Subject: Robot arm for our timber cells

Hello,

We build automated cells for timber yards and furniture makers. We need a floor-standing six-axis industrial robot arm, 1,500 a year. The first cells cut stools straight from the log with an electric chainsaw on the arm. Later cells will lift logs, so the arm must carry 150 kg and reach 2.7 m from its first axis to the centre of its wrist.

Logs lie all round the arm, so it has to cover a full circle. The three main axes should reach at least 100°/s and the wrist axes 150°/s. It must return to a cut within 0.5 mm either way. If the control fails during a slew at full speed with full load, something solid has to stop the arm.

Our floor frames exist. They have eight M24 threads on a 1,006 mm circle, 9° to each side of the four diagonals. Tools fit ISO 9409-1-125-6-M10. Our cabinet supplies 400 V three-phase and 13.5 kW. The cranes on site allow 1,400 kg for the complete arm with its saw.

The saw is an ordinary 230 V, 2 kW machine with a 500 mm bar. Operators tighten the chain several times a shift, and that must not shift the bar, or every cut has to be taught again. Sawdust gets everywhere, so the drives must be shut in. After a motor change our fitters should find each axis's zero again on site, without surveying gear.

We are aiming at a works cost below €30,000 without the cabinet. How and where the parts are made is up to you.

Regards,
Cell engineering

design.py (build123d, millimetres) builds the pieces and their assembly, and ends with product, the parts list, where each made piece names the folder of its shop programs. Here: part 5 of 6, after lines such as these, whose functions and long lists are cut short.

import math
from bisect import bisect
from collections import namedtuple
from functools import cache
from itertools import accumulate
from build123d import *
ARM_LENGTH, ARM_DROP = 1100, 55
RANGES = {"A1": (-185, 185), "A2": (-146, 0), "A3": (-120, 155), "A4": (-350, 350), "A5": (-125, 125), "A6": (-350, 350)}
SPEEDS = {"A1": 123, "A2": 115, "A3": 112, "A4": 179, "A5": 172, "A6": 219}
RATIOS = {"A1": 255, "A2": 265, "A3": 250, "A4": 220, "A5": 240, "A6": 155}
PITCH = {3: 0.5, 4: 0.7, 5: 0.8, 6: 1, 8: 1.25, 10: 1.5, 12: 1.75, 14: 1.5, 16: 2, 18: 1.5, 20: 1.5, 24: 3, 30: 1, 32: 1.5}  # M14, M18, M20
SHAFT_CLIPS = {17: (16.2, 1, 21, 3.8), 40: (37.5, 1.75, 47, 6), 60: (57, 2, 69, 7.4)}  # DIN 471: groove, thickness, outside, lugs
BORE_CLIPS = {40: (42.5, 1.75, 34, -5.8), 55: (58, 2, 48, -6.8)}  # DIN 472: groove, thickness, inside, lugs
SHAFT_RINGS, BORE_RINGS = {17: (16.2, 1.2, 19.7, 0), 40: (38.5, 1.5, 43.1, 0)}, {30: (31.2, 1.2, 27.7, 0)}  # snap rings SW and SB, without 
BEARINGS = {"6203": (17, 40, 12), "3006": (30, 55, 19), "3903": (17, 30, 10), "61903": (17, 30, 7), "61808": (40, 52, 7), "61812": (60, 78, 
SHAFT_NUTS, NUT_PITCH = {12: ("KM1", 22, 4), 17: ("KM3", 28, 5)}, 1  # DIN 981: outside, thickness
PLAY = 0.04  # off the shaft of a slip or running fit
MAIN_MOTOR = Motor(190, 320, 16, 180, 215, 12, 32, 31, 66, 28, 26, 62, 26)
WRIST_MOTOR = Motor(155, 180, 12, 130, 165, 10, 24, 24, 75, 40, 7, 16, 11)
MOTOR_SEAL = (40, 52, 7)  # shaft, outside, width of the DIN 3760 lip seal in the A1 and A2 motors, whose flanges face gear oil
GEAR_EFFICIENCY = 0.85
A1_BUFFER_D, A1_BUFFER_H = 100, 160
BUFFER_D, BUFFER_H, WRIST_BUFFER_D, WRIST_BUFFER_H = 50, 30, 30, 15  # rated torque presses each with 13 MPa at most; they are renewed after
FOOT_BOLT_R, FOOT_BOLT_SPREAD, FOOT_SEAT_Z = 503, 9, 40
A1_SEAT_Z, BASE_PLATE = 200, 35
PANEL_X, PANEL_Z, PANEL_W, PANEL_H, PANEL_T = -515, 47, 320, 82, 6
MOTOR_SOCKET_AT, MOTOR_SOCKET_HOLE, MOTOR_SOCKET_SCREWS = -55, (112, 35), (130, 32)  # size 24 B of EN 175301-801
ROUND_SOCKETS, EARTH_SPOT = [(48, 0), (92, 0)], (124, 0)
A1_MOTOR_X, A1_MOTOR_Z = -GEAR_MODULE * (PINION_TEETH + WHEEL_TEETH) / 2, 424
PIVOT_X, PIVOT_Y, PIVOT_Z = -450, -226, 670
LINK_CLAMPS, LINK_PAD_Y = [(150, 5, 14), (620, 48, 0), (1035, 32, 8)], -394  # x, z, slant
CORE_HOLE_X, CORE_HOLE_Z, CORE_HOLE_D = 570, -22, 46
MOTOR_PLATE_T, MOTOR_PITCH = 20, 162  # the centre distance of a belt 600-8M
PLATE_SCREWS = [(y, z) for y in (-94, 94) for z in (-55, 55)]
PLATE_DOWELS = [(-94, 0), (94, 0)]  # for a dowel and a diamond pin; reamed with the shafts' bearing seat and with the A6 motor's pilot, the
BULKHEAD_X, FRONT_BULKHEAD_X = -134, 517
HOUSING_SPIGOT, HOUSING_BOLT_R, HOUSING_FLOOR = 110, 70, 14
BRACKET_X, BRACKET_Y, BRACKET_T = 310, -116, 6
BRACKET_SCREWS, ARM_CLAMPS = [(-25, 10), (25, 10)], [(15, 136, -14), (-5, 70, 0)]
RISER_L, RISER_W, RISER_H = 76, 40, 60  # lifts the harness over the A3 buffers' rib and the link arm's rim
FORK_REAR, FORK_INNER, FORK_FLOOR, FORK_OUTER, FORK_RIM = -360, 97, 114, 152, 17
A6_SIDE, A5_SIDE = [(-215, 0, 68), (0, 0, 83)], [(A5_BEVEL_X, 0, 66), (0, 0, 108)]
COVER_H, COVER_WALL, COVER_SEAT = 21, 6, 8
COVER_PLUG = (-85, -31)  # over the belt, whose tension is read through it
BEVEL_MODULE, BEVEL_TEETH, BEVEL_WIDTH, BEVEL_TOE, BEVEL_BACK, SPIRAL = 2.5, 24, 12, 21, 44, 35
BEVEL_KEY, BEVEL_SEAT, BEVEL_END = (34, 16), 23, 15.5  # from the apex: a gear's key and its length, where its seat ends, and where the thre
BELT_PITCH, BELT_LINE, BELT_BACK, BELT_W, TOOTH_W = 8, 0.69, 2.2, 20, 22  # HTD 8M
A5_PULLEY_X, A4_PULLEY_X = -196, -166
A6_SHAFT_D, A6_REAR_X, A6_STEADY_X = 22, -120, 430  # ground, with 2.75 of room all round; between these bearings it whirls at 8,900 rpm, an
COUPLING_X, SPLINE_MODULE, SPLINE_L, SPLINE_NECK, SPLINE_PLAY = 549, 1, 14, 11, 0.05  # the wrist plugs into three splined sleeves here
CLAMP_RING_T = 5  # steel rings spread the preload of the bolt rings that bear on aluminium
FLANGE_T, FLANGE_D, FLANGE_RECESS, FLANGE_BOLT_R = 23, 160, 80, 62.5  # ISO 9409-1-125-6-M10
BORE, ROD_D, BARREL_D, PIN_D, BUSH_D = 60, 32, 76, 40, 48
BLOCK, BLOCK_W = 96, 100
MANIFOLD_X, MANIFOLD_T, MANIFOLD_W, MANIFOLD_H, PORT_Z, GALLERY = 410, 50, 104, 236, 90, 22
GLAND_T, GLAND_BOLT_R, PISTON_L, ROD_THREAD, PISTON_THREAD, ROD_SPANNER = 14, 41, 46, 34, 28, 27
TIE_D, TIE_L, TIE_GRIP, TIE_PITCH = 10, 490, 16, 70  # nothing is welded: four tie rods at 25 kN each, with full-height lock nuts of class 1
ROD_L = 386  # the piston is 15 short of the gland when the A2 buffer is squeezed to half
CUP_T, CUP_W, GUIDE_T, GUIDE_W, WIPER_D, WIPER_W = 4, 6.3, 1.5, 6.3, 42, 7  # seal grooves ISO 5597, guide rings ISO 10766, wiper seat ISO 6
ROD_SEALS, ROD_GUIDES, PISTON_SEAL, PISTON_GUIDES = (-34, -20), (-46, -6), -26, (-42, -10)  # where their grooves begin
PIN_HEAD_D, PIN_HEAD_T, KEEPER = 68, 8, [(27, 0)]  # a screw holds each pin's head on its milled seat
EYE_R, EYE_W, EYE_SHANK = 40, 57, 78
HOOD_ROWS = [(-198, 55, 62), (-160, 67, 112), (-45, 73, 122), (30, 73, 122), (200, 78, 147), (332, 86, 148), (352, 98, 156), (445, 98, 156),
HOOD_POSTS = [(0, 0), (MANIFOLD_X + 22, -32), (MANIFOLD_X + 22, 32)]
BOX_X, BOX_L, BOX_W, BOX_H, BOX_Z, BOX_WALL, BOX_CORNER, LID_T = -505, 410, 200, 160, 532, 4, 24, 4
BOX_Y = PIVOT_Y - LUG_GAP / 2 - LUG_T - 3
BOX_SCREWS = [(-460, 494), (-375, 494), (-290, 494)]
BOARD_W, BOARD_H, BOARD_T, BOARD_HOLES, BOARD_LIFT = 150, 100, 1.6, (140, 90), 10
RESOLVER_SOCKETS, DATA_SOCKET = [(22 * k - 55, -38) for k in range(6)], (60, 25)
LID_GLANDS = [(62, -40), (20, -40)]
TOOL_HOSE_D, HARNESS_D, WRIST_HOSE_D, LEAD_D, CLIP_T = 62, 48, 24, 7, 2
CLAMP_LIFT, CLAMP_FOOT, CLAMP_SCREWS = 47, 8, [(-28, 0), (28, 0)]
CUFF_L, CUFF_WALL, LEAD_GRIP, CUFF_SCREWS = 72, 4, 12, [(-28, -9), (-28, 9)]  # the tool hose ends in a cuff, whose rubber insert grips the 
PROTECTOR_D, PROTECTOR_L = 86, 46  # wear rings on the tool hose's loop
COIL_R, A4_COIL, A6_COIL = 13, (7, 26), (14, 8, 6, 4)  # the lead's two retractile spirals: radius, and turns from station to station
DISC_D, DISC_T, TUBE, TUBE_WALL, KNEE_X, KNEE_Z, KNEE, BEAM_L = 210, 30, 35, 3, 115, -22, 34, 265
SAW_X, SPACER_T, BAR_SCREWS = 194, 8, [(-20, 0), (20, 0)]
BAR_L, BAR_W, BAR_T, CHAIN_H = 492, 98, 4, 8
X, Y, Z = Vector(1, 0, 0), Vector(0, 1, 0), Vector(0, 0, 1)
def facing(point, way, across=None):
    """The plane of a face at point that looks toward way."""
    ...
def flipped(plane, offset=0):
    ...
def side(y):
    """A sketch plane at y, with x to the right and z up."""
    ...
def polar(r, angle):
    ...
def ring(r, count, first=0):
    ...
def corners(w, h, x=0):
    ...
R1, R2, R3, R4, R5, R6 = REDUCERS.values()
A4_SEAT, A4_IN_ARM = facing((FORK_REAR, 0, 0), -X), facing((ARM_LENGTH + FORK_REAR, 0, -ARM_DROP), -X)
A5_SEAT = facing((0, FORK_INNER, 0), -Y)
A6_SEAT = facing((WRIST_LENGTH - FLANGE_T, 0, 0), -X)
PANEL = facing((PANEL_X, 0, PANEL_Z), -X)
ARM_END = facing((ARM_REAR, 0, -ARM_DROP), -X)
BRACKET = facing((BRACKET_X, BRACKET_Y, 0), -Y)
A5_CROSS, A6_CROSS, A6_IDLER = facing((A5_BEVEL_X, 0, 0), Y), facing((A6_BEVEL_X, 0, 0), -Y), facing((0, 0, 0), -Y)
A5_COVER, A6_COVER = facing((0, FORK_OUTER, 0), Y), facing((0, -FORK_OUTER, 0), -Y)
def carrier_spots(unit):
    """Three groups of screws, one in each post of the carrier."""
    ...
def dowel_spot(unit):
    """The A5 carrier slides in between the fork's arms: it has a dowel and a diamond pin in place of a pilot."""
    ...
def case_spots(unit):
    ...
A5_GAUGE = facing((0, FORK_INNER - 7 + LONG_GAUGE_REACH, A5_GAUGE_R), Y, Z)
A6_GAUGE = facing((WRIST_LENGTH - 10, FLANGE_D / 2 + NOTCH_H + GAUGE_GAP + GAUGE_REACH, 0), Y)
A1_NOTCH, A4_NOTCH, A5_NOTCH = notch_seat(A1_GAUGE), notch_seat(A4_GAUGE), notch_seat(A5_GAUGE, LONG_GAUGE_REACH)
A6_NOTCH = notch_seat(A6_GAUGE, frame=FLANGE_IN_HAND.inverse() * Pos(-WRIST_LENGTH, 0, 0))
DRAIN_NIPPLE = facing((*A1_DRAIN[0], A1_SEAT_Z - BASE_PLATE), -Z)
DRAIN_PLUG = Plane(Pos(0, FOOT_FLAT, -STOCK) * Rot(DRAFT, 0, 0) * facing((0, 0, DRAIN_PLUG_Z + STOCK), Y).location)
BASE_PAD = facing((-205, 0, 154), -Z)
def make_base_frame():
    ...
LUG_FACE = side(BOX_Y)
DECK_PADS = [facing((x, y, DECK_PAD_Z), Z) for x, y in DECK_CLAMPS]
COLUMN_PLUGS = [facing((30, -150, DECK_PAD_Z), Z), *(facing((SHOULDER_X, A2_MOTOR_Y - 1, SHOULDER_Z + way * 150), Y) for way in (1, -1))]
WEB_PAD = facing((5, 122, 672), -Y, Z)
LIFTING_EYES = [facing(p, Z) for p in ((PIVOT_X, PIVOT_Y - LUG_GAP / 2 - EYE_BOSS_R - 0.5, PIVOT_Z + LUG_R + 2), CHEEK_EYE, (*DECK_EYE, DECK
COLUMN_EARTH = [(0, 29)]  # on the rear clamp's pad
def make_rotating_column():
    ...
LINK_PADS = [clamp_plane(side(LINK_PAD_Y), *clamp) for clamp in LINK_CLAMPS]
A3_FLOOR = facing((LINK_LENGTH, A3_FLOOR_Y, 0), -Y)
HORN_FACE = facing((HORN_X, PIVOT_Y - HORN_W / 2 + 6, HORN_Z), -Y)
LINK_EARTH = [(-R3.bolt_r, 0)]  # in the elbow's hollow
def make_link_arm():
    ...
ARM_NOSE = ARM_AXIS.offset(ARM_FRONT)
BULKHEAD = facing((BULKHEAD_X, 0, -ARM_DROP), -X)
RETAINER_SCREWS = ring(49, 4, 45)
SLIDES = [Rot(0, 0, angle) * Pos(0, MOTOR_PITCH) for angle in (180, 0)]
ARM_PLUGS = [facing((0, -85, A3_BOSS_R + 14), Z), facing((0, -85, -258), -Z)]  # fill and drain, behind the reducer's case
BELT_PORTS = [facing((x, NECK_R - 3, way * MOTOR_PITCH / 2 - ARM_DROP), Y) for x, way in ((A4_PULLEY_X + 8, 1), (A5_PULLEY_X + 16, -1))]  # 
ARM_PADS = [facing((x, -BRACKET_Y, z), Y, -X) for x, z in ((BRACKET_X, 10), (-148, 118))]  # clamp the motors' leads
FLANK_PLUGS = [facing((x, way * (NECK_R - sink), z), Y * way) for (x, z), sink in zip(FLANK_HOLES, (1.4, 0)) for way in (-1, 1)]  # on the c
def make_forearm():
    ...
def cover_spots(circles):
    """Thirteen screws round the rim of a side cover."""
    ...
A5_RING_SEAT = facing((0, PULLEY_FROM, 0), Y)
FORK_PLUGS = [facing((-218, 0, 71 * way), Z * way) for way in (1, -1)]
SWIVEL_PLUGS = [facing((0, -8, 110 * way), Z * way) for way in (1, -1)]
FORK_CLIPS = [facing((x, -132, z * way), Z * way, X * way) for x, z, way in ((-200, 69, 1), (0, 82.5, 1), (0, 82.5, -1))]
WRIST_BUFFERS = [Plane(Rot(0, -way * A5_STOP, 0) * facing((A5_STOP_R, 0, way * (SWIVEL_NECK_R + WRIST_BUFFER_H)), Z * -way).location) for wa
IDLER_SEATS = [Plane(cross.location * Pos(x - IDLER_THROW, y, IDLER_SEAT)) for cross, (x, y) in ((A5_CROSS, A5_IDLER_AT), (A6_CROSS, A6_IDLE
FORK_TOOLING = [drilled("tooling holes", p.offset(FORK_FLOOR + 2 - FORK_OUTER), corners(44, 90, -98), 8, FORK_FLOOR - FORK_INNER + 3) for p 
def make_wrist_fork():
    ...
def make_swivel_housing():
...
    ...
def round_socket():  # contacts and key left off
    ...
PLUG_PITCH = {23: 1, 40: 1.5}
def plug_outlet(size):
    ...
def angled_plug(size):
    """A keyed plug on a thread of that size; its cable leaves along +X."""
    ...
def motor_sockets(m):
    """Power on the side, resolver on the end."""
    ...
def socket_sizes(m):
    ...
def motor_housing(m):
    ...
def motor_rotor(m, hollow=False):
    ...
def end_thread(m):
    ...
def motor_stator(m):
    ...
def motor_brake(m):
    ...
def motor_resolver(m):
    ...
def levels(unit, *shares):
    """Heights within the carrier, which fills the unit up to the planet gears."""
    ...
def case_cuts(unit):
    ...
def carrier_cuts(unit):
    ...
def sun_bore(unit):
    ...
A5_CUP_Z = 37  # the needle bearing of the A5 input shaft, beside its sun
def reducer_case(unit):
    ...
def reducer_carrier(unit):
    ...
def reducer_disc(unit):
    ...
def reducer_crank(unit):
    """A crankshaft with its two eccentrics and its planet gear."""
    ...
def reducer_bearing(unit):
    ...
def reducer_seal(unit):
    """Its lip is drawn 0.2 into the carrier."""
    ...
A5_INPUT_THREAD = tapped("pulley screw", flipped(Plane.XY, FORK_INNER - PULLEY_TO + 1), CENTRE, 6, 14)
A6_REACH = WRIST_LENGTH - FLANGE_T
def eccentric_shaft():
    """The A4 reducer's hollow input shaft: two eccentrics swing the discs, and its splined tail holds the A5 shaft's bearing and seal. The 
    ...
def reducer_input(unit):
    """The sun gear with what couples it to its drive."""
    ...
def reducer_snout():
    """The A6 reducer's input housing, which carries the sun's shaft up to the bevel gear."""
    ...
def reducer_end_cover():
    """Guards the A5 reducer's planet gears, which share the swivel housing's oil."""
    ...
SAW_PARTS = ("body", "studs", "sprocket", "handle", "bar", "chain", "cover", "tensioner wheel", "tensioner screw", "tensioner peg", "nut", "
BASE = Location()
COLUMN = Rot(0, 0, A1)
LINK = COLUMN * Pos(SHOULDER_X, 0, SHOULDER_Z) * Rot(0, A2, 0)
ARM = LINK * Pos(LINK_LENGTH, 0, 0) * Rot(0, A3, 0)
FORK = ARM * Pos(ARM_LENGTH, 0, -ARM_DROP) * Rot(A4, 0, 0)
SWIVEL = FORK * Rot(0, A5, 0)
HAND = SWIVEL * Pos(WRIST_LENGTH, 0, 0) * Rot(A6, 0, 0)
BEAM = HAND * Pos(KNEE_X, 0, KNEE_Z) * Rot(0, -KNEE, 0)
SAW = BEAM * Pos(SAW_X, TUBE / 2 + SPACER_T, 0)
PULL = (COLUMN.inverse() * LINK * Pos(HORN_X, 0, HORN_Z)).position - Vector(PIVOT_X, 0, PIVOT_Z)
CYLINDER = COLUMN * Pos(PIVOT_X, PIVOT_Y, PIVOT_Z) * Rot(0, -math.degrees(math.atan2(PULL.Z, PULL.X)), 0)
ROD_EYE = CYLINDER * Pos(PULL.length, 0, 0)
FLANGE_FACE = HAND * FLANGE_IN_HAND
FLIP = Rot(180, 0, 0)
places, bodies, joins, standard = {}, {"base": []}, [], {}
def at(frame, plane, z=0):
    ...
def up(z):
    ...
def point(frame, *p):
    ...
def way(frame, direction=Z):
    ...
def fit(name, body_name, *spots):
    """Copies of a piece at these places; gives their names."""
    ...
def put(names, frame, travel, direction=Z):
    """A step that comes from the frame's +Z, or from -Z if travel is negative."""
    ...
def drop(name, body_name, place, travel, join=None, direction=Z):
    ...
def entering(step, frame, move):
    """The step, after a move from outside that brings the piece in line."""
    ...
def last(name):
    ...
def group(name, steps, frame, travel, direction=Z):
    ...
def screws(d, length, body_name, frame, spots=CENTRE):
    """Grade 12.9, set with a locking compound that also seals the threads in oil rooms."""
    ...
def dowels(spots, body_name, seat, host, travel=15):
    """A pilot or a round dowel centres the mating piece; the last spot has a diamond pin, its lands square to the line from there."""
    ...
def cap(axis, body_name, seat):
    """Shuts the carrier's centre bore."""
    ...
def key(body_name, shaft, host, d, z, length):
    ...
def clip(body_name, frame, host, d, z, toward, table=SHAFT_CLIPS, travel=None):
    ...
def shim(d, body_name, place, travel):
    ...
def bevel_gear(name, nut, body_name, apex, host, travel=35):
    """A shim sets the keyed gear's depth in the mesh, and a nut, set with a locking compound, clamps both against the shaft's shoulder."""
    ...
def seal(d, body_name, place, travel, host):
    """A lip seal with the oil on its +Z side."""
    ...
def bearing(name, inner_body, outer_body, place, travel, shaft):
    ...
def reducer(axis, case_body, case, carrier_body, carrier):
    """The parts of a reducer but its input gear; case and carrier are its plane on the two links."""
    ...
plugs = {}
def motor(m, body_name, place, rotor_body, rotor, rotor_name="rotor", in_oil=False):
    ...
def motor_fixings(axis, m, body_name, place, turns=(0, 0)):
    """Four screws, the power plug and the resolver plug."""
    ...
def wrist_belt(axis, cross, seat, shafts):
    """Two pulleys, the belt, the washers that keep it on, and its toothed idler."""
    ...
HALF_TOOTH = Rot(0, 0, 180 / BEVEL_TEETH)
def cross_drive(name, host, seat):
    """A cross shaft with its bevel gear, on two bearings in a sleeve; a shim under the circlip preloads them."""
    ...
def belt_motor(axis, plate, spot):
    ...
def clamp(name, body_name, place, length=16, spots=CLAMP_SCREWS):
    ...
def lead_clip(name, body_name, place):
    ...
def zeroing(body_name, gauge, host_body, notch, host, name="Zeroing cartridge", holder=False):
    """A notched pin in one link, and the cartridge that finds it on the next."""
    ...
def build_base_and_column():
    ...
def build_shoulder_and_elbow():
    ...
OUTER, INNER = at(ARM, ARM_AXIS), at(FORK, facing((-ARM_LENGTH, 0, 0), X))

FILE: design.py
def build_arm_shafts():
    front = FRONT_BULKHEAD_X - THIN_W
    shaft_5 = [drop("A5 shaft", "A5 shaft", INNER, 10),
               *group("A6 shaft", [drop("A6 shaft", "A6 shaft", INNER, 10), bearing("61903", "A6 shaft", "A5 shaft", INNER * up(A6_REAR_X), -125, "A6 shaft-1"),
                                   clip("A6 shaft", INNER, "A6 shaft-1", *A6_CLIPS[1], travel=120)], INNER, -760),
               bearing("61903", "A6 shaft", "A5 shaft", INNER * up(A6_STEADY_X), 125, "A6 shaft-1"), clip("A6 shaft", INNER, "A6 shaft-1", *A6_CLIPS[0], travel=120),
               bearing("61808", "A5 shaft", "A4 shaft", INNER * up(A4_START), -90, "A5 shaft-1"), clip("A5 shaft", INNER, "A5 shaft-1", *A5_CLIPS[0], travel=-80),
               key("A5 shaft", INNER, "A5 shaft-1", *A5_KEY)]
    shaft_4 = [drop("A4 shaft", "A4 shaft", OUTER, 10), bearing("61812", "A4 shaft", "arm", OUTER * up(BULKHEAD_X), -55, "A4 shaft-1"), key("A4 shaft", OUTER, "A4 shaft-1", *A4_KEY),
               *group("A5 shaft", shaft_5, INNER, -730), bearing("61808", "A5 shaft", "A4 shaft", INNER * up(front), 45, "A5 shaft-1"), clip("A5 shaft", INNER, "A5 shaft-1", *A5_RING, SHAFT_RINGS, 40)]
    return [
        *group("forearm shafts", shaft_4, OUTER, -760),
        drop("Bearing retainer", "arm", at(ARM, BULKHEAD), 120),
        put(fit("Button screw M5x12", "arm", *(at(ARM, BULKHEAD, RETAINER_T) * Pos(*spot) for spot in RETAINER_SCREWS)), OUTER, -80),
        bearing("61812", "A4 shaft", "arm", OUTER * up(FRONT_BULKHEAD_X - A4_BEARING_W), 100, "A4 shaft-1"),
        drop("A4 pulley", "A4 shaft", OUTER * up(A4_PULLEY_X), -120),
        clip("A4 shaft", OUTER, "A4 shaft-1", *A4_CLIPS[0], travel=90),
        *(drop(f"{axis} coupling", f"{axis} shaft", frame * up(COUPLING_X), 85) for axis, frame in (("A6", INNER), ("A5", INNER), ("A4", OUTER))),
    ]


def wrist_inputs(neck):
    shaft_5, shaft_6 = "A5 input shaft-1", "A6 input shaft-1"
    inner = [drop("A6 input shaft", "A6 shaft", INNER, 10), bearing("3903", "A6 shaft", "A5 shaft", INNER * up(INPUT_BEARING_X), -45, shaft_6), clip("A6 shaft", INNER, shaft_6, 17, INPUT_BEARING_X, -1, SHAFT_RINGS, 35)]
    return [drop("A5 input shaft", "A5 shaft", INNER, 10), bearing("3006", "A5 shaft", "fork", neck * up(BEVEL_BACK), -90, shaft_5),
            drop("Input sleeve", "fork", neck, 260, ("Wrist fork-1", "press")), shim(45, "fork", neck * up(CLIP_Z), -70), clip("fork", neck, "Input sleeve-1", 55, CLIP_Z, -1, BORE_CLIPS, 70),
            *bevel_gear("Bevel gear 30", "Ring nut", "A5 shaft", neck, shaft_5, 70),
            seal(20, "A5 shaft", INNER * up(INPUT_SEAL_X + 4), -55, shaft_5), drop("Needle bearing HK1712", "A5 shaft", INNER * up(CUP_X), 20, (shaft_5, "press")),
            *group("A6 input shaft", inner, INNER, -345), clip("A5 shaft", INNER, shaft_5, 30, INPUT_BEARING_X, -1, BORE_RINGS, 35),
            *bevel_gear("Bevel gear 14", "Shaft nut 12", "A6 shaft", INNER * up(A6_APEX) * FLIP, shaft_6)]


def build_wrist():
    housing, case_4, seat_4 = at(ARM, ARM_NOSE), at(ARM, A4_IN_ARM), at(FORK, A4_SEAT)
    case_5, seat_5, case_6, face = at(SWIVEL, A5_SEAT), at(FORK, A5_SEAT), at(SWIVEL, A6_SEAT), FLANGE_FACE
    seat_6, neck = face * up(-FLANGE_T) * FLIP, INNER * up(A5_APEX) * FLIP
    output, input_5 = at(SWIVEL, facing((0, 0, 0), X)), at(FORK, facing((0, 0, 0), Y))
    plate, idler = at(ARM, ARM_END, MOTOR_PLATE_T), at(SWIVEL, A6_IDLER)
    unit_6 = [{"put": reducer("A6", "swivel", case_6, "hand", seat_6) + fit("A6 reducer input housing", "swivel", case_6) + fit("A6 reducer input gear", "A6 input", case_6)},
              *bevel_gear("Bevel gear 17", "Shaft nut 17", "A6 input", output, "A6 reducer input gear-1")]
    swivel = [drop("Swivel housing", "swivel", SWIVEL, 10), *group("A6 reducer", unit_6, output, 160), screws(8, 30, "swivel", case_6 * up(R6.front) * FLIP, case_spots(R6)),
              put(reducer("A5", "swivel", case_5, "fork", seat_5) + fit("A5 reducer end cover", "swivel", case_5) + fit("A5 reducer needle bearing", "fork", seat_5 * up(A5_CUP_Z)), case_5, -70),
              screws(8, 30, "swivel", case_5 * up(R5.front) * FLIP, case_spots(R5)), seal(R5.sun, "fork", seat_5 * up(1), -15, "A5 reducer carrier-1")]
    sun_5 = [drop("A5 reducer input gear", "A5 input", seat_5, 10), bearing("6203", "A5 input", "fork", input_5 * up(FORK_INNER), 55, "A5 reducer input gear-1"),
             key("A5 input", input_5, "A5 reducer input gear-1", *CROSS_KEYS[1])]
    cross_5, cross_6 = at(FORK, A5_CROSS), at(FORK, A6_CROSS)
    wrist = [
        drop("Wrist fork", "fork", FORK, 10),
        *(drop("Wrist buffer", "fork", at(FORK, p), 20) for p in WRIST_BUFFERS),
        *(drop("Hole plug", "fork", at(FORK, cut.plane) * Pos(*spot), 12, ("Wrist fork-1", "press")) for cut in FORK_TOOLING for spot in cut.spots),
        *group("swivel", swivel, FORK, 320, X),
        dowels(dowel_spot(R5), "fork", seat_5, "Wrist fork-1", -70),
        *group("A5 input", sun_5, input_5, 120),
        drop("A5 clamp ring", "fork", at(FORK, A5_RING_SEAT), 50),
        screws(8, 30, "fork", at(FORK, A5_RING_SEAT, CLAMP_RING_T), carrier_spots(R5)),
        *group("input shafts", wrist_inputs(neck), neck, 160),
        *cross_drive("A5 cross shaft", "fork", cross_5),
        *wrist_belt("A5", cross_5, at(FORK, IDLER_SEATS[0]), {"A5 cross shaft": cross_5 * HALF_TOOTH, "A5 input": input_5}),
        *cross_drive("A6 cross shaft", "fork", cross_6),
        *cross_drive("A6 idler", "swivel", idler),
        bearing("61818", "swivel", "fork", idler * up(FORK_FLOOR - BEARINGS["61818"][2]), 55, last("Cross sleeve")),
        *wrist_belt("A6", cross_6, at(FORK, IDLER_SEATS[1]), {"A6 cross shaft": cross_6 * HALF_TOOTH, "A6 idler": idler * HALF_TOOTH}),
        drop("A5 cover", "fork", at(FORK, A5_COVER), 30),
        screws(6, 20, "fork", at(FORK, A5_COVER, COVER_SEAT), cover_spots(A5_SIDE)),
        drop("A6 cover", "fork", at(FORK, A6_COVER), 30),
        screws(6, 20, "fork", at(FORK, A6_COVER, COVER_SEAT), cover_spots(A6_SIDE)),
        *(drop("Cover plug", "fork", at(FORK, p, COVER_H) * Pos(*COVER_PLUG), 10) for p in (A5_COVER, A6_COVER)),
        dowels(dowel_spot(R4), "fork", seat_4, "Wrist fork-1"),
        put(reducer("A4", "arm", case_4, "fork", seat_4) + fit("A4 reducer eccentric shaft", "A4 shaft", case_4), seat_4, 200),
        screws(8, 90, "fork", seat_4 * up(levels(R4, 1)[0]), carrier_spots(R4)),
        seal(42, "A4 shaft", OUTER * up(INPUT_SEAL_X + 2), -55, "A4 reducer eccentric shaft-1"),
        bearing("61808", "A5 shaft", "A4 shaft", INNER * up(INPUT_BEARING_X), -45, "A5 input shaft-1"),
    ]
    joins.append(["Bearing 61818 outer-1", "Wrist fork-1", "press"])
    belt_x, rim_4 = (TOOTH_W - BELT_W) / 2, case_4 * up(R4.front) * FLIP
    return [
        *group("wrist housing", [drop("Wrist housing", "arm", housing, 10), seal(65, "arm", housing * up(-3), -20, "Wrist housing-1")], housing, 20),
        drop("Wrist clamp ring", "arm", housing * up(HOUSING_FLOOR), 95),
        screws(12, 40, "arm", housing * up(HOUSING_FLOOR + CLAMP_RING_T), ring(HOUSING_BOLT_R, 12)),
        *group("wrist", wrist, housing, 160),  # it slides on two guide pins in the case screws' threads, and the forearm's shafts are rocked from behind until the splines meet
        *(entering(screws(8, 35, "arm", rim_4, [spot]), rim_4, spot) for spot in case_spots(R4)),
        dowels(PLATE_DOWELS, "arm", at(ARM, ARM_END), "Forearm-1"),
        drop("Motor plate", "arm", at(ARM, ARM_END), 60),
        screws(8, 25, "arm", plate * up(-9), PLATE_SCREWS),
        *belt_motor("A4", plate, SLIDES[0]),
        *belt_motor("A5", plate, SLIDES[1]),
        # With the slides run in, each belt goes slack through the A6 motor's bore and over its pulleys; then the jack bolts tension it.
        *({"put": fit("Arm belt", "arm", OUTER * up(x + belt_x) * Rot(0, 0, angle)), "in_place": "threaded"} for x, angle in ((A4_PULLEY_X, 90), (A5_PULLEY_X, -90))),
        drop("A5 pulley", "A5 shaft", INNER * up(A5_PULLEY_X + TOOTH_W) * FLIP, 80),
        clip("A5 shaft", INNER, "A5 shaft-1", *A5_CLIPS[1], travel=55),
        put(motor(WRIST_MOTOR, "arm", plate, "A6 shaft", INNER * up(MOTOR_X) * FLIP, "hollow rotor"), plate, 50),
        *motor_fixings("A6", WRIST_MOTOR, "arm", plate),
        cap("A6", "hand", seat_6),
        *group("tool flange", [drop("Tool flange", "hand", face, 10), dowels(dowel_spot(R6), "hand", seat_6, "Tool flange-1")], face, 20),  # the pin is pressed in on the bench, off the reducer's bearings
        screws(8, 25, "hand", face * FLANGE_CUTS[1].plane.location, carrier_spots(R6)),
        *zeroing("arm", at(housing, HOUSING_GAUGE), "fork", at(FORK, A4_NOTCH), "Wrist fork-1", holder=True),
        *zeroing("fork", at(FORK, A5_GAUGE), "swivel", at(SWIVEL, A5_NOTCH), "Swivel housing-1", "Long zeroing cartridge"),
        *zeroing("swivel", at(SWIVEL, A6_GAUGE), "hand", at(face, A6_NOTCH), "Tool flange-1", holder=True),
    ]

def build_counterbalance():
    axis, eye = at(CYLINDER, facing((0, 0, 0), X)), at(ROD_EYE, side(0))
    rod, gland = axis * up(PULL.length - EYE_SHANK), axis * up(GLAND_X)
    pivot, horn = at(COLUMN, facing((PIVOT_X, BOX_Y, PIVOT_Z), Y)), at(LINK, flipped(HORN_FACE))
    head = rod * up(-ROD_L)  # the oil stands between piston and gland, and every U-ring opens toward it
    piston = [drop("Piston", "rod", head, 10), drop("Piston seal", "rod", head * up(PISTON_SEAL), -30, ("Piston-1", "snap")),
              *(drop("Piston guide ring", "rod", head * up(z), travel, ("Piston-1", "snap")) for z, travel in zip(PISTON_GUIDES, (-15, 15))), drop("Piston rod", "rod", rod, 35)]
    guide = [drop("Gland", "cylinder", gland, 10), *(drop("Rod seal", "cylinder", gland * up(z + CUP_W) * FLIP, travel) for z, travel in zip(ROD_SEALS, (30, -40))),
             *(drop("Rod guide ring", "cylinder", gland * up(z), travel, ("Gland-1", "snap")) for z, travel in zip(ROD_GUIDES, (-15, 25))),
             drop("Rod wiper", "cylinder", gland * up(GLAND_T - WIPER_W), 12, ("Gland-1", "press")), drop("O-ring 60x3", "cylinder", gland * up(-9), -45)]
    unit = [
        drop("Manifold", "cylinder", CYLINDER, 10),
        put(fit("Tie rod", "cylinder", *(at(CYLINDER, PORTS, -TIE_GRIP) * Pos(*spot) for spot in TIE_RODS)), axis, -20),
        *group("barrel", [drop("Cylinder barrel", "cylinder", axis, 10), drop("O-ring 70x3", "cylinder", axis * up(BARREL_END - 7), 15)], axis, -20),
        drop("Cylinder base", "cylinder", CYLINDER, -120, direction=X),
        *(put(fit(name, "cylinder", *(axis * Pos(*spot, -BLOCK / 2 - z) * FLIP for spot in TIE_RODS)), axis, -20) for name, z in (("Washer M10", 0), ("Lock nut M10", 2))),
        *(drop("Pivot bush", "cylinder", at(CYLINDER, facing(Y * s * BLOCK_W / 2, Y * s)), 35, ("Cylinder base-1", "press")) for s in (-1, 1)),
        *group("piston", piston, axis, 340),
        *group("gland", guide, axis, 200),
        screws(8, 30, "cylinder", gland * up(GLAND_T), ring(GLAND_BOLT_R, 6)),
        drop("Rod eye", "rod", eye, 40, direction=X),
        drop("Eye bush", "rod", eye, 62, ("Rod eye-1", "press")),
        *(entering(drop("Accumulator", "cylinder", at(CYLINDER, PORTS) * Pos(0, z), 20), at(CYLINDER, PORTS), (0, z)) for z in (PORT_Z, -PORT_Z)),
        drop("Grease nipple", "cylinder", at(CYLINDER, BLOCK_NIPPLE), 10),
        drop("Grease nipple", "rod", at(eye, EYE_NIPPLE), 10),
        drop("Breather", "cylinder", at(CYLINDER, VENT), 15),
        drop("Rupture disc", "cylinder", at(CYLINDER, GALLERY_ENDS[0]), 15),
        drop("Filling valve", "cylinder", at(CYLINDER, GALLERY_ENDS[1]), 15),
        drop("Pressure gauge", "cylinder", at(CYLINDER, GAUGE_PORT), 15),
    ]
    tops = [HOOD_ROWS[2][2], HOOD_ROWS[6][2], HOOD_ROWS[6][2]]
    return [
        *group("counterbalance", unit, CYLINDER, 160, Z - X * 0.4),
        drop("Pivot pin", "column", pivot, -230),
        screws(6, 20, "column", at(pivot, PIN_CUTS[1].plane), KEEPER),
        clip("column", pivot, "Pivot pin-1", PIN_D, PIVOT_GRIP, 1),
        drop("Eye pin", "link", horn, -160),
        screws(6, 20, "link", at(horn, PIN_CUTS[1].plane), KEEPER),
        clip("link", horn, "Eye pin-1", PIN_D, EYE_GRIP, 1),
        *(drop("Lifting eye", "column", at(COLUMN, p), 30) for p in LIFTING_EYES),
        drop("Long hood post", "cylinder", CYLINDER * Pos(*HOOD_POSTS[0], BLOCK / 2), 15),
        put(fit("Short hood post", "cylinder", *(CYLINDER * Pos(*spot, MANIFOLD_H / 2) for spot in HOOD_POSTS[1:])), CYLINDER, 15),
        drop("Hood", "cylinder", CYLINDER, 240),
        *(put(fit(name, "cylinder", *(CYLINDER * Pos(*spot, top + z) for spot, top in zip(HOOD_POSTS, tops))), CYLINDER, 15) for name, z in (("Hood washer", 0), ("Button screw M6x12", 1.6))),
    ]


BOX = at(COLUMN, facing((BOX_X, BOX_Y - BOX_W / 2, BOX_Z), X))


def build_fittings_and_saw():
    board, face = BOX * up(BOARD_LIFT - LID_T), FLANGE_FACE
    lid = [drop("Rear lid", "column", BOX * up(-LID_T), 10), *(drop("Standoff", "column", BOX * Pos(*spot, -LID_T), -12, ("Rear lid-1", "press")) for spot in corners(*BOARD_HOLES)),
           drop("Converter board", "column", board, 10), screws(3, 6, "column", board * up(BOARD_T), corners(*BOARD_HOLES))]
    adapter = [drop("Adapter disc", "hand", face, 10), drop("Adapter stub", "hand", HAND * Pos(KNEE_X, 0, KNEE_Z), 10, ("Adapter disc-1", "weld"), X),  # TIG welds
               drop("Adapter beam", "hand", BEAM, 10, ("Adapter stub-1", "weld"), X)]
    bar = at(SAW, facing((0, 0, 0), Y))
    return [
        drop("Converter box", "column", BOX, -20, direction=X),
        screws(8, 16, "column", at(COLUMN, LUG_FACE, BOX_WALL), BOX_SCREWS) | {"travel": BOX_W + 20},
        put(fit("Blanking plug", "column", *(at(BOX, BOX_FLANK) * Pos(*spot) for spot in BOX_HOLES)), at(BOX, BOX_FLANK), 12),
        *group("board", lid, BOX, -40),
        screws(5, 16, "column", BOX * FLIP * up(LID_T), LID_SCREWS),
        drop("Front lid", "column", BOX * up(BOX_L), 10),
        screws(5, 16, "column", BOX * up(BOX_L + LID_T), LID_SCREWS),
        *(drop(name, "column", BOX * Pos(*spot, BOX_L + LID_T), 12) for name, spot in zip(("Cable gland M32", "Cable gland M20"), LID_GLANDS)),
        drop("Core hole cap", "link", at(LINK, facing((CORE_HOLE_X, LINK_PAD_Y + 3, CORE_HOLE_Z), Y)), -15, ("Link arm-1", "press")),
        *(step for p in LINK_PADS for step in clamp("Hose clamp", "link", at(LINK, p))),
        drop("Hose bracket", "arm", at(ARM, BRACKET), 20),
        screws(8, 16, "arm", at(ARM, BRACKET, BRACKET_T), BRACKET_SCREWS),
        *clamp("Hose end clamp", "arm", at(at(ARM, BRACKET), BRACKET_PADS[0]), 14, CUFF_SCREWS),
        drop("Clamp riser", "arm", at(at(ARM, BRACKET), BRACKET_PADS[1]), 20),
        *clamp("Harness clamp", "arm", at(at(ARM, BRACKET), BRACKET_PADS[1], RISER_H), 80),
        *(step for p in ARM_PADS for step in clamp("Harness clamp", "arm", at(ARM, p))),
        *(drop("Blanking plug", "arm", at(ARM, p), 12) for p in BELT_PORTS),
        *(drop("Hole plug", "arm", at(ARM, p), 12, ("Forearm-1", "press")) for p in FLANK_PLUGS),
        *(drop("Oil plug", name, at(frame, p), 16)  # all gears run in oil, and each room has a port to fill it and one to drain it
          for name, frame, planes in (("column", COLUMN, COLUMN_PLUGS), ("arm", ARM, ARM_PLUGS), ("arm", at(ARM, ARM_NOSE), HOUSING_PLUGS), ("fork", FORK, FORK_PLUGS), ("swivel", SWIVEL, SWIVEL_PLUGS)) for p in planes),
        *(step for p in FORK_CLIPS for step in lead_clip("Hose clip", "fork", at(FORK, p))),
        drop("Diamond pin 10x20", "hand", face * Pos(*FLANGE_PIN[0]), 15, ("Tool flange-1", "press")),
        *group("adapter", adapter, face, 15),
        screws(10, 30, "hand", face * DISC_CUTS[1].plane.location, FLANGE_BOLTS),
        *lead_clip("Lead clip", "hand", at(face, DISC_CLIP)),
        *(drop("Crush sleeve", "hand", bar * Pos(*spot, -SPACER_T), 40, ("Adapter beam-1", "press")) for spot in BAR_SCREWS),
        drop("Bar spacer", "hand", bar * up(-SPACER_T), 10),
        put([copy for part in SAW_PARTS for copy in fit(f"Saw {part}", "hand", SAW)], bar, 30),
        screws(10, 65, "hand", bar * up(BAR_T), BAR_SCREWS),
        *(put(fit(name, "hand", *(bar * Pos(*spot, -SPACER_T - TUBE - z) * FLIP for spot in BAR_SCREWS)), bar, -22) for name, z in (("Washer M10", 0), ("Lock nut M10", 2))),
    ]


# ================================================================ cables
def on(body_name, frame, p, direction):
    return [body_name, point(frame, *p), way(frame, Vector(direction))]


def through_clamp(body_name, place, across=0, high=0):
    return [on(body_name, place, (x, across, CLAMP_LIFT + high), X) for x in (-22, 22)]


def through_clip(body_name, place, d, x=0):
    return on(body_name, place, (x, *clip_centre(d)), X)


def backward(points):
    return [[name, p, [-v for v in direction]] for name, p, direction in points[::-1]]


def coiled(stations, turns):
    """A retractile spiral round the curve through these stations, with a point at each quarter turn."""
    points, across = [], Z
    for (first, a, leaving), (second, b, arriving), count in zip(stations, stations[1:], turns):
        axis = Edge.make_spline([Vector(a), Vector(b)], [Vector(leaving), Vector(arriving)])
        for t in ((k + 0.5) / (4 * count) for k in range(4 * count)):
            across = (axis % t).cross(across).normalized()
            heading = (axis % t).cross(across) * 2 * math.pi * COIL_R + (axis % t) * axis.length / count
            points.append(on(first if t < 0.5 else second, BASE, axis @ t + across * COIL_R, heading))
    return points


def harness():
    col, link, arm = (lambda p, d, n=n, f=f: on(n, f, p, d) for n, f in (("column", COLUMN), ("link", LINK), ("arm", ARM)))
    bracket = at(ARM, BRACKET)
    cuff = at(bracket, BRACKET_PADS[0], CLAMP_LIFT)
    wear_rings = [[link_of(Vector(p) + Vector(d).normalized() * end * PROTECTOR_L / 2, d) for end in (-1, 1)]
                  for link_of, p, d in ((col, (460, -405, 475), (-0.6, -0.45, 0.7)), (link, (-10, -441, -48), (1, 0, 0.5)))]
    past_dog = [col((300, -125, 455), (1, 0, -0.1)), col((510, -95, 435), (1, -0.4, -0.1))]  # the tool hose keeps out of the A2 stop's way
    tool_hose = [*through_clamp("column", at(COLUMN, DECK_PADS[0])), *past_dog, col((605, -225, 420), (0, -1, 0)),
                 *wear_rings[0], *wear_rings[1], *(p for plane in LINK_PADS for p in through_clamp("link", at(LINK, plane))), link((1280, -435, 118), (1, 0.1, -0.1)),
                 arm((95, -300, 195), (1, 0.75, -0.15)), *through_clamp("arm", at(bracket, BRACKET_PADS[0]))]
    slack = [link((220, -200, 120), X), link((650, -325, -100), X), link((950, -310, -10), (1, -0.2, 0.3))]  # a wave in the link arm pays out what A2 and A3 take
    up_link = [*through_clamp("column", at(COLUMN, DECK_PADS[1])), link((-75, -250, -45), (1, -0.1, 0.7)), *slack]
    riser = at(bracket, BRACKET_PADS[1], RISER_H)
    hose = [*up_link, link((1185, -345, 22), (1, 0, -0.05)), arm((110, -305, 66), (1, 0.6, 0.25)), *through_clamp("arm", riser), on("arm", riser, (50, 0, CLAMP_LIFT), X)]

    def rising(spot, x, y, z):
        """From a socket of the panel up through the cable tube; between the two clamps 0.7 m are free to twist."""
        return [on("base", at(BASE, PANEL), (*spot, z), -Z), on("base", BASE, (-440, spot[0], PANEL_Z), X), *through_clamp("base", at(BASE, BASE_PAD), -y, x), *conduit(x, y)]

    def conduit(x=0, y=0):
        return [col((x, y, A1_SEAT_Z - BASE_PLATE - 3), Z), col((x, y, A1_MOTOR_Z), Z), *through_clamp("column", at(COLUMN, WEB_PAD), -x, -y)]

    def plug(axis, k):
        size = socket_sizes(MAIN_MOTOR if axis in ("A1", "A2", "A3") else WRIST_MOTOR)[k]
        return on("column" if axis in ("A1", "A2") else "arm", plugs[axis][k], plug_outlet(size), -X)

    def over_arm(axis, k):
        """From the hose's mouth over the forearm, and back through the clamps on its far side."""
        n = ("A3", "A4", "A6", "A5").index(axis)
        front, rear = (through_clamp("arm", at(ARM, p), *polar(16, 90 * n + 45 * k)) for p in ARM_PADS)
        crossing = [arm((430 + 12 * n, -60, 92 + 10 * k), (0.1, 1, 0.1)), arm((425 + 12 * n, 75, 78 + 10 * k), (-0.3, 1, -0.4)), *front]
        if axis == "A3":
            return [*crossing, *([arm((200, 400, 70), (-0.3, 1, -0.2))] if k else []), plug(axis, k)]
        level = MOTOR_PITCH * (2 - n) - ARM_DROP
        return [*crossing, arm((60, 140 + 12 * n, 135 + 10 * k), -X), *rear, *([arm((-225, 150 + 14 * k, level + 75), (-0.1, 0, -1))] if n > 1 else []),
                *([arm((MOTOR_X - 160, 135, level + 15), (-1, -0.4, 0))] if k else []), plug(axis, k)]

    def from_board(k, gland):
        return [on("column", BOX, (*(DATA_SOCKET if gland else RESOLVER_SOCKETS[k]), BOARD_LIFT - LID_T + BOARD_T), Z),
                *(on("column", BOX, (*LID_GLANDS[gland], BOX_L + z), Z) for z in (-15, 35))]

    to_hose = [col((12, 12, 765), -Y), col((25, -60, 660), -Z), col((40, -95, 530), (0.2, -0.6, -0.8))]
    to_a2 = [col((-5, 135, 830), Y), col((60, 280, 640), (0.5, 0.5, -0.7))]
    up_web = [col((-25, -30, 560), (0, 0.1, 1)), col((-25, 10, 740), (0, 0.3, 1))]
    clips = [through_clip("fork", at(FORK, p), WRIST_HOSE_D) for p in FORK_CLIPS]
    hose_start, hose_end, coil_end, coil_start = (through_clip("fork", at(FORK, FORK_CLIPS[k]), WRIST_HOSE_D, x) for k, x in ((0, -10), (2, 10), (0, -24), (2, 24)))
    wrist_hose = [hose_start, *clips[:2], *(on("fork", FORK, (polar(97.5, a)[0], -110, polar(97.5, a)[1]), (polar(1, a - 90)[0], 0, polar(1, a - 90)[1])) for a in (30, -30)), clips[2], hose_end]
    over_a4 = [on("arm", cuff, (CUFF_L + 20, 0, 0), X), arm((680, -100, 98), (1, 0.35, -0.08)), coil_end]
    over_a6 = [coil_start, on("fork", FORK, (-160, -126, -124), -X), on("swivel", FORK, (-226, -84, -136), Y), on("hand", FORK, (-170, -58, -116), (1, -0.5, -0.2)), on("hand", HAND, (-16, 14, 121), X)]
    round_wrist = [*(on("arm", cuff, (x, 0, 0), X) for x in (CUFF_L - LEAD_GRIP, CUFF_L + 4)), *coiled(over_a4, A4_COIL), *wrist_hose, *coiled(over_a6, A6_COIL),
                   *(through_clip("hand", at(FLANGE_FACE, DISC_CLIP), LEAD_D, x) for x in (-8, 8)),
                   on("hand", SAW, (-195, -70, 190), (0, 0, 1)), on("hand", SAW, (-130, -65, 290), (1, 0, 1.2)), on("hand", SAW, (-58, -45, 450), Z), on("hand", SAW, (-30, -30, 492), (1, 0.6, 0)), on("hand", SAW, (-4, -15, 460), -Z)]
    drain = [on("base", at(BASE, DRAIN_NIPPLE), (0, 0, 30), Z), on("base", at(BASE, DRAIN_PLUG), (0, 0, -42), Z)]
    power = lambda k: rising((MOTOR_SOCKET_AT - 42 + 17 * k, 0), *polar(20, 60 * k), 0)
    runs = [(TOOL_HOSE_D, tool_hose), *((PROTECTOR_D, ends) for ends in wear_rings), (HARNESS_D, hose), (WRIST_HOSE_D, wrist_hose), (TOOL_HOSE_D, conduit()), (14, drain),
            (15, [*power(0), col((-70, 90, 815), (-1, 0.2, 0)), col((-230, 150, 760), (-1, 0, -0.7)), plug("A1", 0)]),
            (15, [*power(1), *to_a2, plug("A2", 0)]),
            *((15 if axis == "A3" else 11, [*power(k), *to_hose, *hose, *over_arm(axis, 0)]) for k, axis in enumerate(("A3", "A4", "A5", "A6"), 2)),
            (6, [*from_board(0, 0), col((60, -150, 445), Y), col((-20, -50, 600), Z), col((-90, 60, 800), (-0.7, 0.7, 0)), plug("A1", 1)]),
            (6, [*from_board(1, 0), col((68, -150, 445), Y), *up_web, *to_a2, plug("A2", 1)]),
            *((6, [*from_board(k, 0), *hose, *over_arm(axis, 1)]) for k, axis in enumerate(("A3", "A4", "A5", "A6"), 2)),
            (9, [*rising(ROUND_SOCKETS[0], 0, 5, -8), *to_hose, col((75, -330, 470), -Y), *backward(from_board(0, 1))]),
            (LEAD_D, [*rising(ROUND_SOCKETS[1], 0, -5, -8), *to_hose, *tool_hose, *round_wrist])]
    earth_stud = on("column", at(COLUMN, DECK_PADS[0]), (*COLUMN_EARTH[0], 3), X)
    runs += [(6, [*rising(EARTH_SPOT, -8, 0, -6), *to_hose, earth_stud]),
             (6, [*backward([earth_stud]), col((85, -150, 440), -Y), *up_link, on("link", at(LINK, A3_FLOOR), (*LINK_EARTH[0], 3), (1, 0, -0.5))])]
    return [{"d": d, "finish": "black rubber", "through": points} for d, points in runs]


def threads(cuts, male=False):
    return [{"male": male, "d": cut.d, "pitch": PITCH[cut.d], "from": point(cut.plane.location, *spot, 0), "to": point(cut.plane.location, *spot, -cut.depth)}
            for cut in cuts if cut.kind == "tap" for spot in cut.spots]


def thread(d, z0, z1, male=True, pitch=None, frame=BASE):
    return {"male": male, "d": d, "pitch": pitch or PITCH[d], "from": point(frame, 0, 0, z0), "to": point(frame, 0, 0, z1)}


def made(name, material, finish, **more):
    return {name: {"folder": name.lower().replace(" ", "_"), "material": material, "finish": finish, **more}}


def bought(name, what, material, finish, grams, *screwed, **more):
    return {name: {"bought": what, "material": material, "finish": finish, "grams": round(grams, 1 if grams < 5 else None), **({"threads": list(screwed)} if screwed else {}), **more}}


ORANGE, STEEL = "#d9581a paint", "steel C45"


def reducer_pieces(axis, unit):
    what = f"{axis} {'two-stage' if unit.crank_r else 'single-stage hollow'} cycloidal reducer {unit.flange} x {unit.length} with main bearings, {unit.kg} kg"
    shares = {"case": 330, "carrier": 400, "main bearing": 25, "seal": 4, "disc": 65, **({"crank": 16, "input gear": 20} if unit.crank_r else {"eccentric shaft": 120})}  # grams a kilogram
    shares |= {"A1": {"case": 280, "carrier": 370, "input gear": 120}, "A5": {"end cover": 25, "needle bearing": 2}, "A6": {"input housing": 60}}.get(axis, {})
    holes = {"case": threads(case_cuts(unit)), "carrier": threads(carrier_cuts(unit)), "input gear": threads([A5_INPUT_THREAD] if unit is R5 else [])}
    holes["input gear"] += [thread(17, A6_REACH - BEVEL_END, A6_REACH - BEVEL_TOE, pitch=NUT_PITCH)] * (unit is R6)
    looks = {"case": ("ductile iron", ORANGE), "seal": ("rubber FKM", "black rubber")}
    return [bought(f"{axis} reducer {part}", what, *looks.get(part, ("case-hardening steel 16MnCr5", "steel")), share * unit.kg, *holes.get(part, ())) for part, share in shares.items()]


def motor_pieces(name, m, what):
    shares = {"housing": 260, "stator": 400, "rotor": 210, "bearing": 10, "brake": 95, "resolver": 15, **({"hollow rotor": 210} if m is WRIST_MOTOR else {"seal": 0.6})}  # grams a kilogram
    holes = {"housing": [thread(d, 0, 10, True, PLUG_PITCH[d], p.location) for p, d in zip(motor_sockets(m), socket_sizes(m))], "rotor": threads([end_thread(m)])}
    looks = {"housing": ("aluminium A356", "black paint"), "stator": ("copper", "copper"), "seal": ("rubber FKM", "black rubber")}
    return [bought(f"{name} {part}", what, *looks.get(part, (STEEL, "steel")), share * m.kg, *holes.get(part, ())) for part, share in shares.items()]


def hinge(name, parent, child, frame, direction=Z, **more):
    return {"name": name, "type": "hinge", "on": parent, "moves": child, "at": point(frame), "axis": way(frame, direction), **more}


def main_axis(name, pose, parent, child, frame, direction):
    return hinge(name, parent, child, frame, direction, range=[end - pose for end in RANGES[name]])


def shaft(name, parent, frame):
    return hinge(name, parent, name, frame)


def drive(axis, m, stator, rotor, **more):
    torque = RATIOS[axis] * GEAR_EFFICIENCY
    return {"joint": axis, "by": [stator, rotor], "rated": round(m.rated * torque, -1), "peak": round(m.peak * torque, -1), "speed": SPEEDS[axis], "brake": True, **more}


def geared(follower, axis, ratio, output="carrier", shaft="input gear"):
    return {"follows": follower, "drive": axis, "ratio": ratio, "between": [f"{axis} reducer {shaft}-1", f"{axis} reducer {output}-1"], "unit": True}


if __name__ == "__main__":
    order = [*build_base_and_column(), *build_shoulder_and_elbow(), *build_wrist(), *build_counterbalance(), *build_fittings_and_saw()]

    def placed(name, piece):
        return [place * piece for place in places[name]]

    assembly = Compound(children=[
        *placed("Rotating column", make_rotating_column()),  # Rotating column
        *placed("A1 pinion", make_a1_pinion()),  # A1 pinion
        *placed("Base frame", make_base_frame()),  # Base frame
        *placed("Cable tube", make_cable_tube()),  # Cable tube
        *placed("Skirt", make_skirt()),  # Skirt
        *placed("Connector panel", make_connector_panel()),  # Connector panel
        *placed("Link arm", make_link_arm()),  # Link arm
        *placed("Forearm", make_forearm()),  # Forearm
        *placed("Stop arc", make_stop_arc()),  # Stop arc
        *placed("Swivel housing", make_swivel_housing()),  # Swivel housing
        *placed("Stop pin", make_stop_pin()),  # Stop pin
        *placed("Drag ring", make_drag_ring()),  # Drag ring
        *placed("A5 input shaft", make_a5_input_shaft()),  # A5 input shaft
        *placed("A6 input shaft", make_a6_input_shaft()),  # A6 input shaft
        *placed("A6 shaft", make_a6_shaft()),  # A6 shaft
        *placed("A5 shaft", make_a5_shaft()),  # A5 shaft
        *placed("Input sleeve", make_input_sleeve()),  # Input sleeve
        *placed("Ring nut", make_ring_nut()),  # Ring nut
        *placed("A4 coupling", make_a4_coupling()),  # A4 coupling
        *placed("A5 coupling", make_a5_coupling()),  # A5 coupling
        *placed("A6 coupling", make_a6_coupling()),  # A6 coupling
        *placed("Wrist fork", make_wrist_fork()),  # Wrist fork
        *placed("Cross shaft", make_cross_shaft()),  # Cross shaft
        *placed("Cross sleeve", make_cross_sleeve()),  # Cross sleeve
        *placed("Wrist pulley", make_wrist_pulley()),  # Wrist pulley
        *placed("Pulley washer", make_pulley_washer()),  # Pulley washer
        *placed("A5 clamp ring", make_a5_clamp_ring()),  # A5 clamp ring
        *placed("Wrist clamp ring", make_wrist_clamp_ring()),  # Wrist clamp ring
        *placed("Gauge holder", make_gauge_holder()),  # Gauge holder
        *placed("Motor slide", make_motor_slide()),  # Motor slide
        *placed("A5 cover", make_a5_cover()),  # A5 cover
        *placed("A6 cover", make_a6_cover()),  # A6 cover
        *placed("A4 shaft", make_a4_shaft()),  # A4 shaft
        *placed("Bearing retainer", make_bearing_retainer()),  # Bearing retainer
        *placed("A4 pulley", make_a4_pulley()),  # A4 pulley
        *placed("Wrist housing", make_wrist_housing()),  # Wrist housing
        *placed("Motor plate", make_motor_plate()),  # Motor plate
        *placed("Motor pulley", make_motor_pulley()),  # Motor pulley

        *placed("A5 pulley", make_a5_pulley()),  # A5 pulley
        *placed("Tool flange", make_tool_flange()),  # Tool flange
        *placed("Piston rod", make_piston_rod()),  # Piston rod
        *placed("Piston", make_piston()),  # Piston
        *placed("Gland", make_gland()),  # Gland
        *placed("Cylinder base", make_cylinder_base()),  # Cylinder base
        *placed("Cylinder barrel", make_cylinder_barrel()),  # Cylinder barrel
        *placed("Manifold", make_manifold()),  # Manifold
        *placed("Pivot bush", make_pivot_bush()),  # Pivot bush
        *placed("Rod eye", make_rod_eye()),  # Rod eye
        *placed("Eye bush", make_eye_bush()),  # Eye bush
        *placed("Pivot pin", make_pivot_pin()),  # Pivot pin
        *placed("Eye pin", make_eye_pin()),  # Eye pin
        *placed("Hood", make_hood()),  # Hood
        *placed("Rear lid", make_rear_lid()),  # Rear lid
        *placed("Converter board", make_converter_board()),  # Converter board
        *placed("Adapter disc", make_adapter_disc()),  # Adapter disc
        *placed("Adapter stub", make_adapter_stub()),  # Adapter stub
        *placed("Adapter beam", make_adapter_beam()),  # Adapter beam
        *placed("Converter box", make_converter_box()),  # Converter box
        *placed("Front lid", make_front_lid()),  # Front lid
        *placed("Hose bracket", make_hose_bracket()),  # Hose bracket
        *placed("Clamp riser", make_clamp_riser()),  # Clamp riser
        *placed("Crush sleeve", make_crush_sleeve()),  # Crush sleeve
        *placed("Bar spacer", make_bar_spacer()),  # Bar spacer
        *placed("A1 reducer case", reducer_case(R1)),  # A1 reducer case
        *placed("A1 reducer main bearing", reducer_bearing(R1)),  # A1 reducer main bearing
        *placed("A1 reducer seal", reducer_seal(R1)),  # A1 reducer seal
        *placed("A1 reducer carrier", reducer_carrier(R1)),  # A1 reducer carrier
        *placed("A1 reducer disc", reducer_disc(R1)),  # A1 reducer disc
        *placed("A1 reducer crank", reducer_crank(R1)),  # A1 reducer crank
        *placed("A1 reducer input gear", reducer_input(R1)),  # A1 reducer input gear
        *placed("Main motor housing", motor_housing(MAIN_MOTOR)),  # Main motor housing
        *placed("Main motor stator", motor_stator(MAIN_MOTOR)),  # Main motor stator
        *placed("Main motor brake", motor_brake(MAIN_MOTOR)),  # Main motor brake
        *placed("Main motor resolver", motor_resolver(MAIN_MOTOR)),  # Main motor resolver
        *placed("Main motor seal", lip_seal(*MOTOR_SEAL)),  # Main motor seal
        *placed("Main motor bearing", sleeve(40 + PLAY, 68, 0.05, 14.95)),  # Main motor bearing
        *placed("Main motor rotor", motor_rotor(MAIN_MOTOR)),  # Main motor rotor
        *placed("A2 reducer case", reducer_case(R2)),  # A2 reducer case
        *placed("A2 reducer main bearing", reducer_bearing(R2)),  # A2 reducer main bearing
        *placed("A2 reducer seal", reducer_seal(R2)),  # A2 reducer seal
        *placed("A2 reducer carrier", reducer_carrier(R2)),  # A2 reducer carrier
        *placed("A2 reducer disc", reducer_disc(R2)),  # A2 reducer disc
        *placed("A2 reducer crank", reducer_crank(R2)),  # A2 reducer crank
        *placed("A3 reducer case", reducer_case(R3)),  # A3 reducer case
        *placed("A3 reducer main bearing", reducer_bearing(R3)),  # A3 reducer main bearing
        *placed("A3 reducer seal", reducer_seal(R3)),  # A3 reducer seal
        *placed("A3 reducer carrier", reducer_carrier(R3)),  # A3 reducer carrier
        *placed("A3 reducer disc", reducer_disc(R3)),  # A3 reducer disc
        *placed("A3 reducer crank", reducer_crank(R3)),  # A3 reducer crank
        *placed("A2 reducer input gear", reducer_input(R2)),  # A2 reducer input gear
        *placed("A3 reducer input gear", reducer_input(R3)),  # A3 reducer input gear
        *placed("A6 reducer case", reducer_case(R6)),  # A6 reducer case
        *placed("A6 reducer main bearing", reducer_bearing(R6)),  # A6 reducer main bearing
        *placed("A6 reducer seal", reducer_seal(R6)),  # A6 reducer seal
        *placed("A6 reducer carrier", reducer_carrier(R6)),  # A6 reducer carrier
        *placed("A6 reducer disc", reducer_disc(R6)),  # A6 reducer disc
        *placed("A6 reducer crank", reducer_crank(R6)),  # A6 reducer crank
        *placed("A6 reducer input housing", reducer_snout()),  # A6 reducer input housing
        *placed("A6 reducer input gear", reducer_input(R6)),  # A6 reducer input gear
        *placed("A5 reducer case", reducer_case(R5)),  # A5 reducer case
        *placed("A5 reducer main bearing", reducer_bearing(R5)),  # A5 reducer main bearing
        *placed("A5 reducer seal", reducer_seal(R5)),  # A5 reducer seal
        *placed("A5 reducer carrier", reducer_carrier(R5)),  # A5 reducer carrier
        *placed("A5 reducer disc", reducer_disc(R5)),  # A5 reducer disc
        *placed("A5 reducer crank", reducer_crank(R5)),  # A5 reducer crank
        *placed("A5 reducer end cover", reducer_end_cover()),  # A5 reducer end cover
        *placed("A5 reducer input gear", reducer_input(R5)),  # A5 reducer input gear
        *placed("A4 reducer case", reducer_case(R4)),  # A4 reducer case
        *placed("A4 reducer main bearing", reducer_bearing(R4)),  # A4 reducer main bearing
        *placed("A4 reducer seal", reducer_seal(R4)),  # A4 reducer seal
        *placed("A4 reducer carrier", reducer_carrier(R4)),  # A4 reducer carrier
        *placed("A4 reducer disc", reducer_disc(R4)),  # A4 reducer disc
        *placed("A5 reducer needle bearing", needle_bearing("HK2512")),  # A5 reducer needle bearing
        *placed("A4 reducer eccentric shaft", eccentric_shaft()),  # A4 reducer eccentric shaft
        *placed("Wrist motor housing", motor_housing(WRIST_MOTOR)),  # Wrist motor housing
        *placed("Wrist motor stator", motor_stator(WRIST_MOTOR)),  # Wrist motor stator
        *placed("Wrist motor brake", motor_brake(WRIST_MOTOR)),  # Wrist motor brake
        *placed("Wrist motor resolver", motor_resolver(WRIST_MOTOR)),  # Wrist motor resolver
        *placed("Wrist motor bearing", sleeve(40 + PLAY, 68, 0.05, 14.95)),  # Wrist motor bearing
        *placed("Wrist motor rotor", motor_rotor(WRIST_MOTOR)),  # Wrist motor rotor
        *placed("Wrist motor hollow rotor", motor_rotor(WRIST_MOTOR, hollow=True)),  # Wrist motor hollow rotor
        *placed("Pinion washer", sleeve(13, 40, 0, 8)),  # Pinion washer
        *placed("Dowel 8x20", sleeve(0, 8, 0, 20)),  # Dowel 8x20
        *placed("Diamond pin 8x20", diamond_pin(8)),  # Diamond pin 8x20
        *placed("Button screw M6x12", button_screw(6, 12)),  # Button screw M6x12
        *placed("Foot washer", sleeve(25, 44, 0, 4)),  # Foot washer
        *placed("Foot bolt", hex_part(36, 15, 24, FOOT_SEAT_Z + 4)),  # Foot bolt
        *placed("Nut M6", hex_part(10, 5.2, 6, 0, 6, 5.2)),  # Nut M6
        *placed("Motor socket", motor_socket()),  # Motor socket
        *placed("Data socket", round_socket()),  # Data socket
        *placed("Tool socket", round_socket()),  # Tool socket
        *placed("Shaft seal 20", shaft_seal(20)),  # Shaft seal 20
        *placed("Shaft seal 24", shaft_seal(24)),  # Shaft seal 24
        *placed("Shaft seal 25", shaft_seal(25)),  # Shaft seal 25
        *placed("Shaft seal 42", shaft_seal(42)),  # Shaft seal 42
        *placed("Shaft seal 50", shaft_seal(50)),  # Shaft seal 50
        *placed("Shaft seal 65", shaft_seal(65)),  # Shaft seal 65
        *placed("Shaft seal 90", shaft_seal(90)),  # Shaft seal 90
        *placed("Harness clamp", hose_clamp(HARNESS_D)),  # Harness clamp
        *placed("Hose clamp", hose_clamp(TOOL_HOSE_D)),  # Hose clamp
        *placed("Hose end clamp", hose_end_clamp()),  # Hose end clamp
        *placed("Main power plug", angled_plug(40)),  # Main power plug
        *placed("Power plug", angled_plug(23)),  # Power plug
        *placed("Resolver plug", angled_plug(23)),  # Resolver plug
        *placed("Sealing cap 52", sealing_cap(sun_bore(R2))),  # Sealing cap 52
        *placed("Buffer", stud_part(10, 12, [(BUFFER_D, BUFFER_H)])),  # Buffer
        *placed("A1 buffer", stud_part(16, 22, [(A1_BUFFER_D, A1_BUFFER_H)])),  # A1 buffer
        *placed("Wrist buffer", stud_part(6, 8, [(WRIST_BUFFER_D, WRIST_BUFFER_H)])),  # Wrist buffer
        *placed("Key 5x5x18", parallel_key(17, 18)),  # Key 5x5x18
        *placed("Bevel gear 17", mitre_gear(17, 30, 24)),  # Bevel gear 17
        *placed("Shaft circlip 17", circlip(SHAFT_CLIPS, 17)),  # Shaft circlip 17
        *placed("Left bevel gear 17", mitre_gear(17, 30, 24, -1)),  # Left bevel gear 17
        *placed("Bearing 61903 inner", bearing_ring("61903", outer=False)),  # Bearing 61903 inner
        *placed("Bearing 61903 outer", bearing_ring("61903", outer=True)),  # Bearing 61903 outer
        *placed("Bearing 61808 inner", bearing_ring("61808", outer=False)),  # Bearing 61808 inner
        *placed("Bearing 61808 outer", bearing_ring("61808", outer=True)),  # Bearing 61808 outer
        *placed("Bearing 61812 inner", bearing_ring("61812", outer=False)),  # Bearing 61812 inner
        *placed("Bearing 61812 outer", bearing_ring("61812", outer=True)),  # Bearing 61812 outer
        *placed("Bore snap ring 30", circlip(BORE_RINGS, 30)),  # Bore snap ring 30
        *placed("Shaft snap ring 17", circlip(SHAFT_RINGS, 17)),  # Shaft snap ring 17
        *placed("Shaft snap ring 40", circlip(SHAFT_RINGS, 40)),  # Shaft snap ring 40
        *placed("Bearing 3006 inner", bearing_ring("3006", outer=False)),  # Bearing 3006 inner
        *placed("Bearing 3006 outer", bearing_ring("3006", outer=True)),  # Bearing 3006 outer
        *placed("Bearing 3903 inner", bearing_ring("3903", outer=False)),  # Bearing 3903 inner
        *placed("Bearing 3903 outer", bearing_ring("3903", outer=True)),  # Bearing 3903 outer
        *placed("Key 5x5x16", parallel_key(17, 16)),  # Key 5x5x16
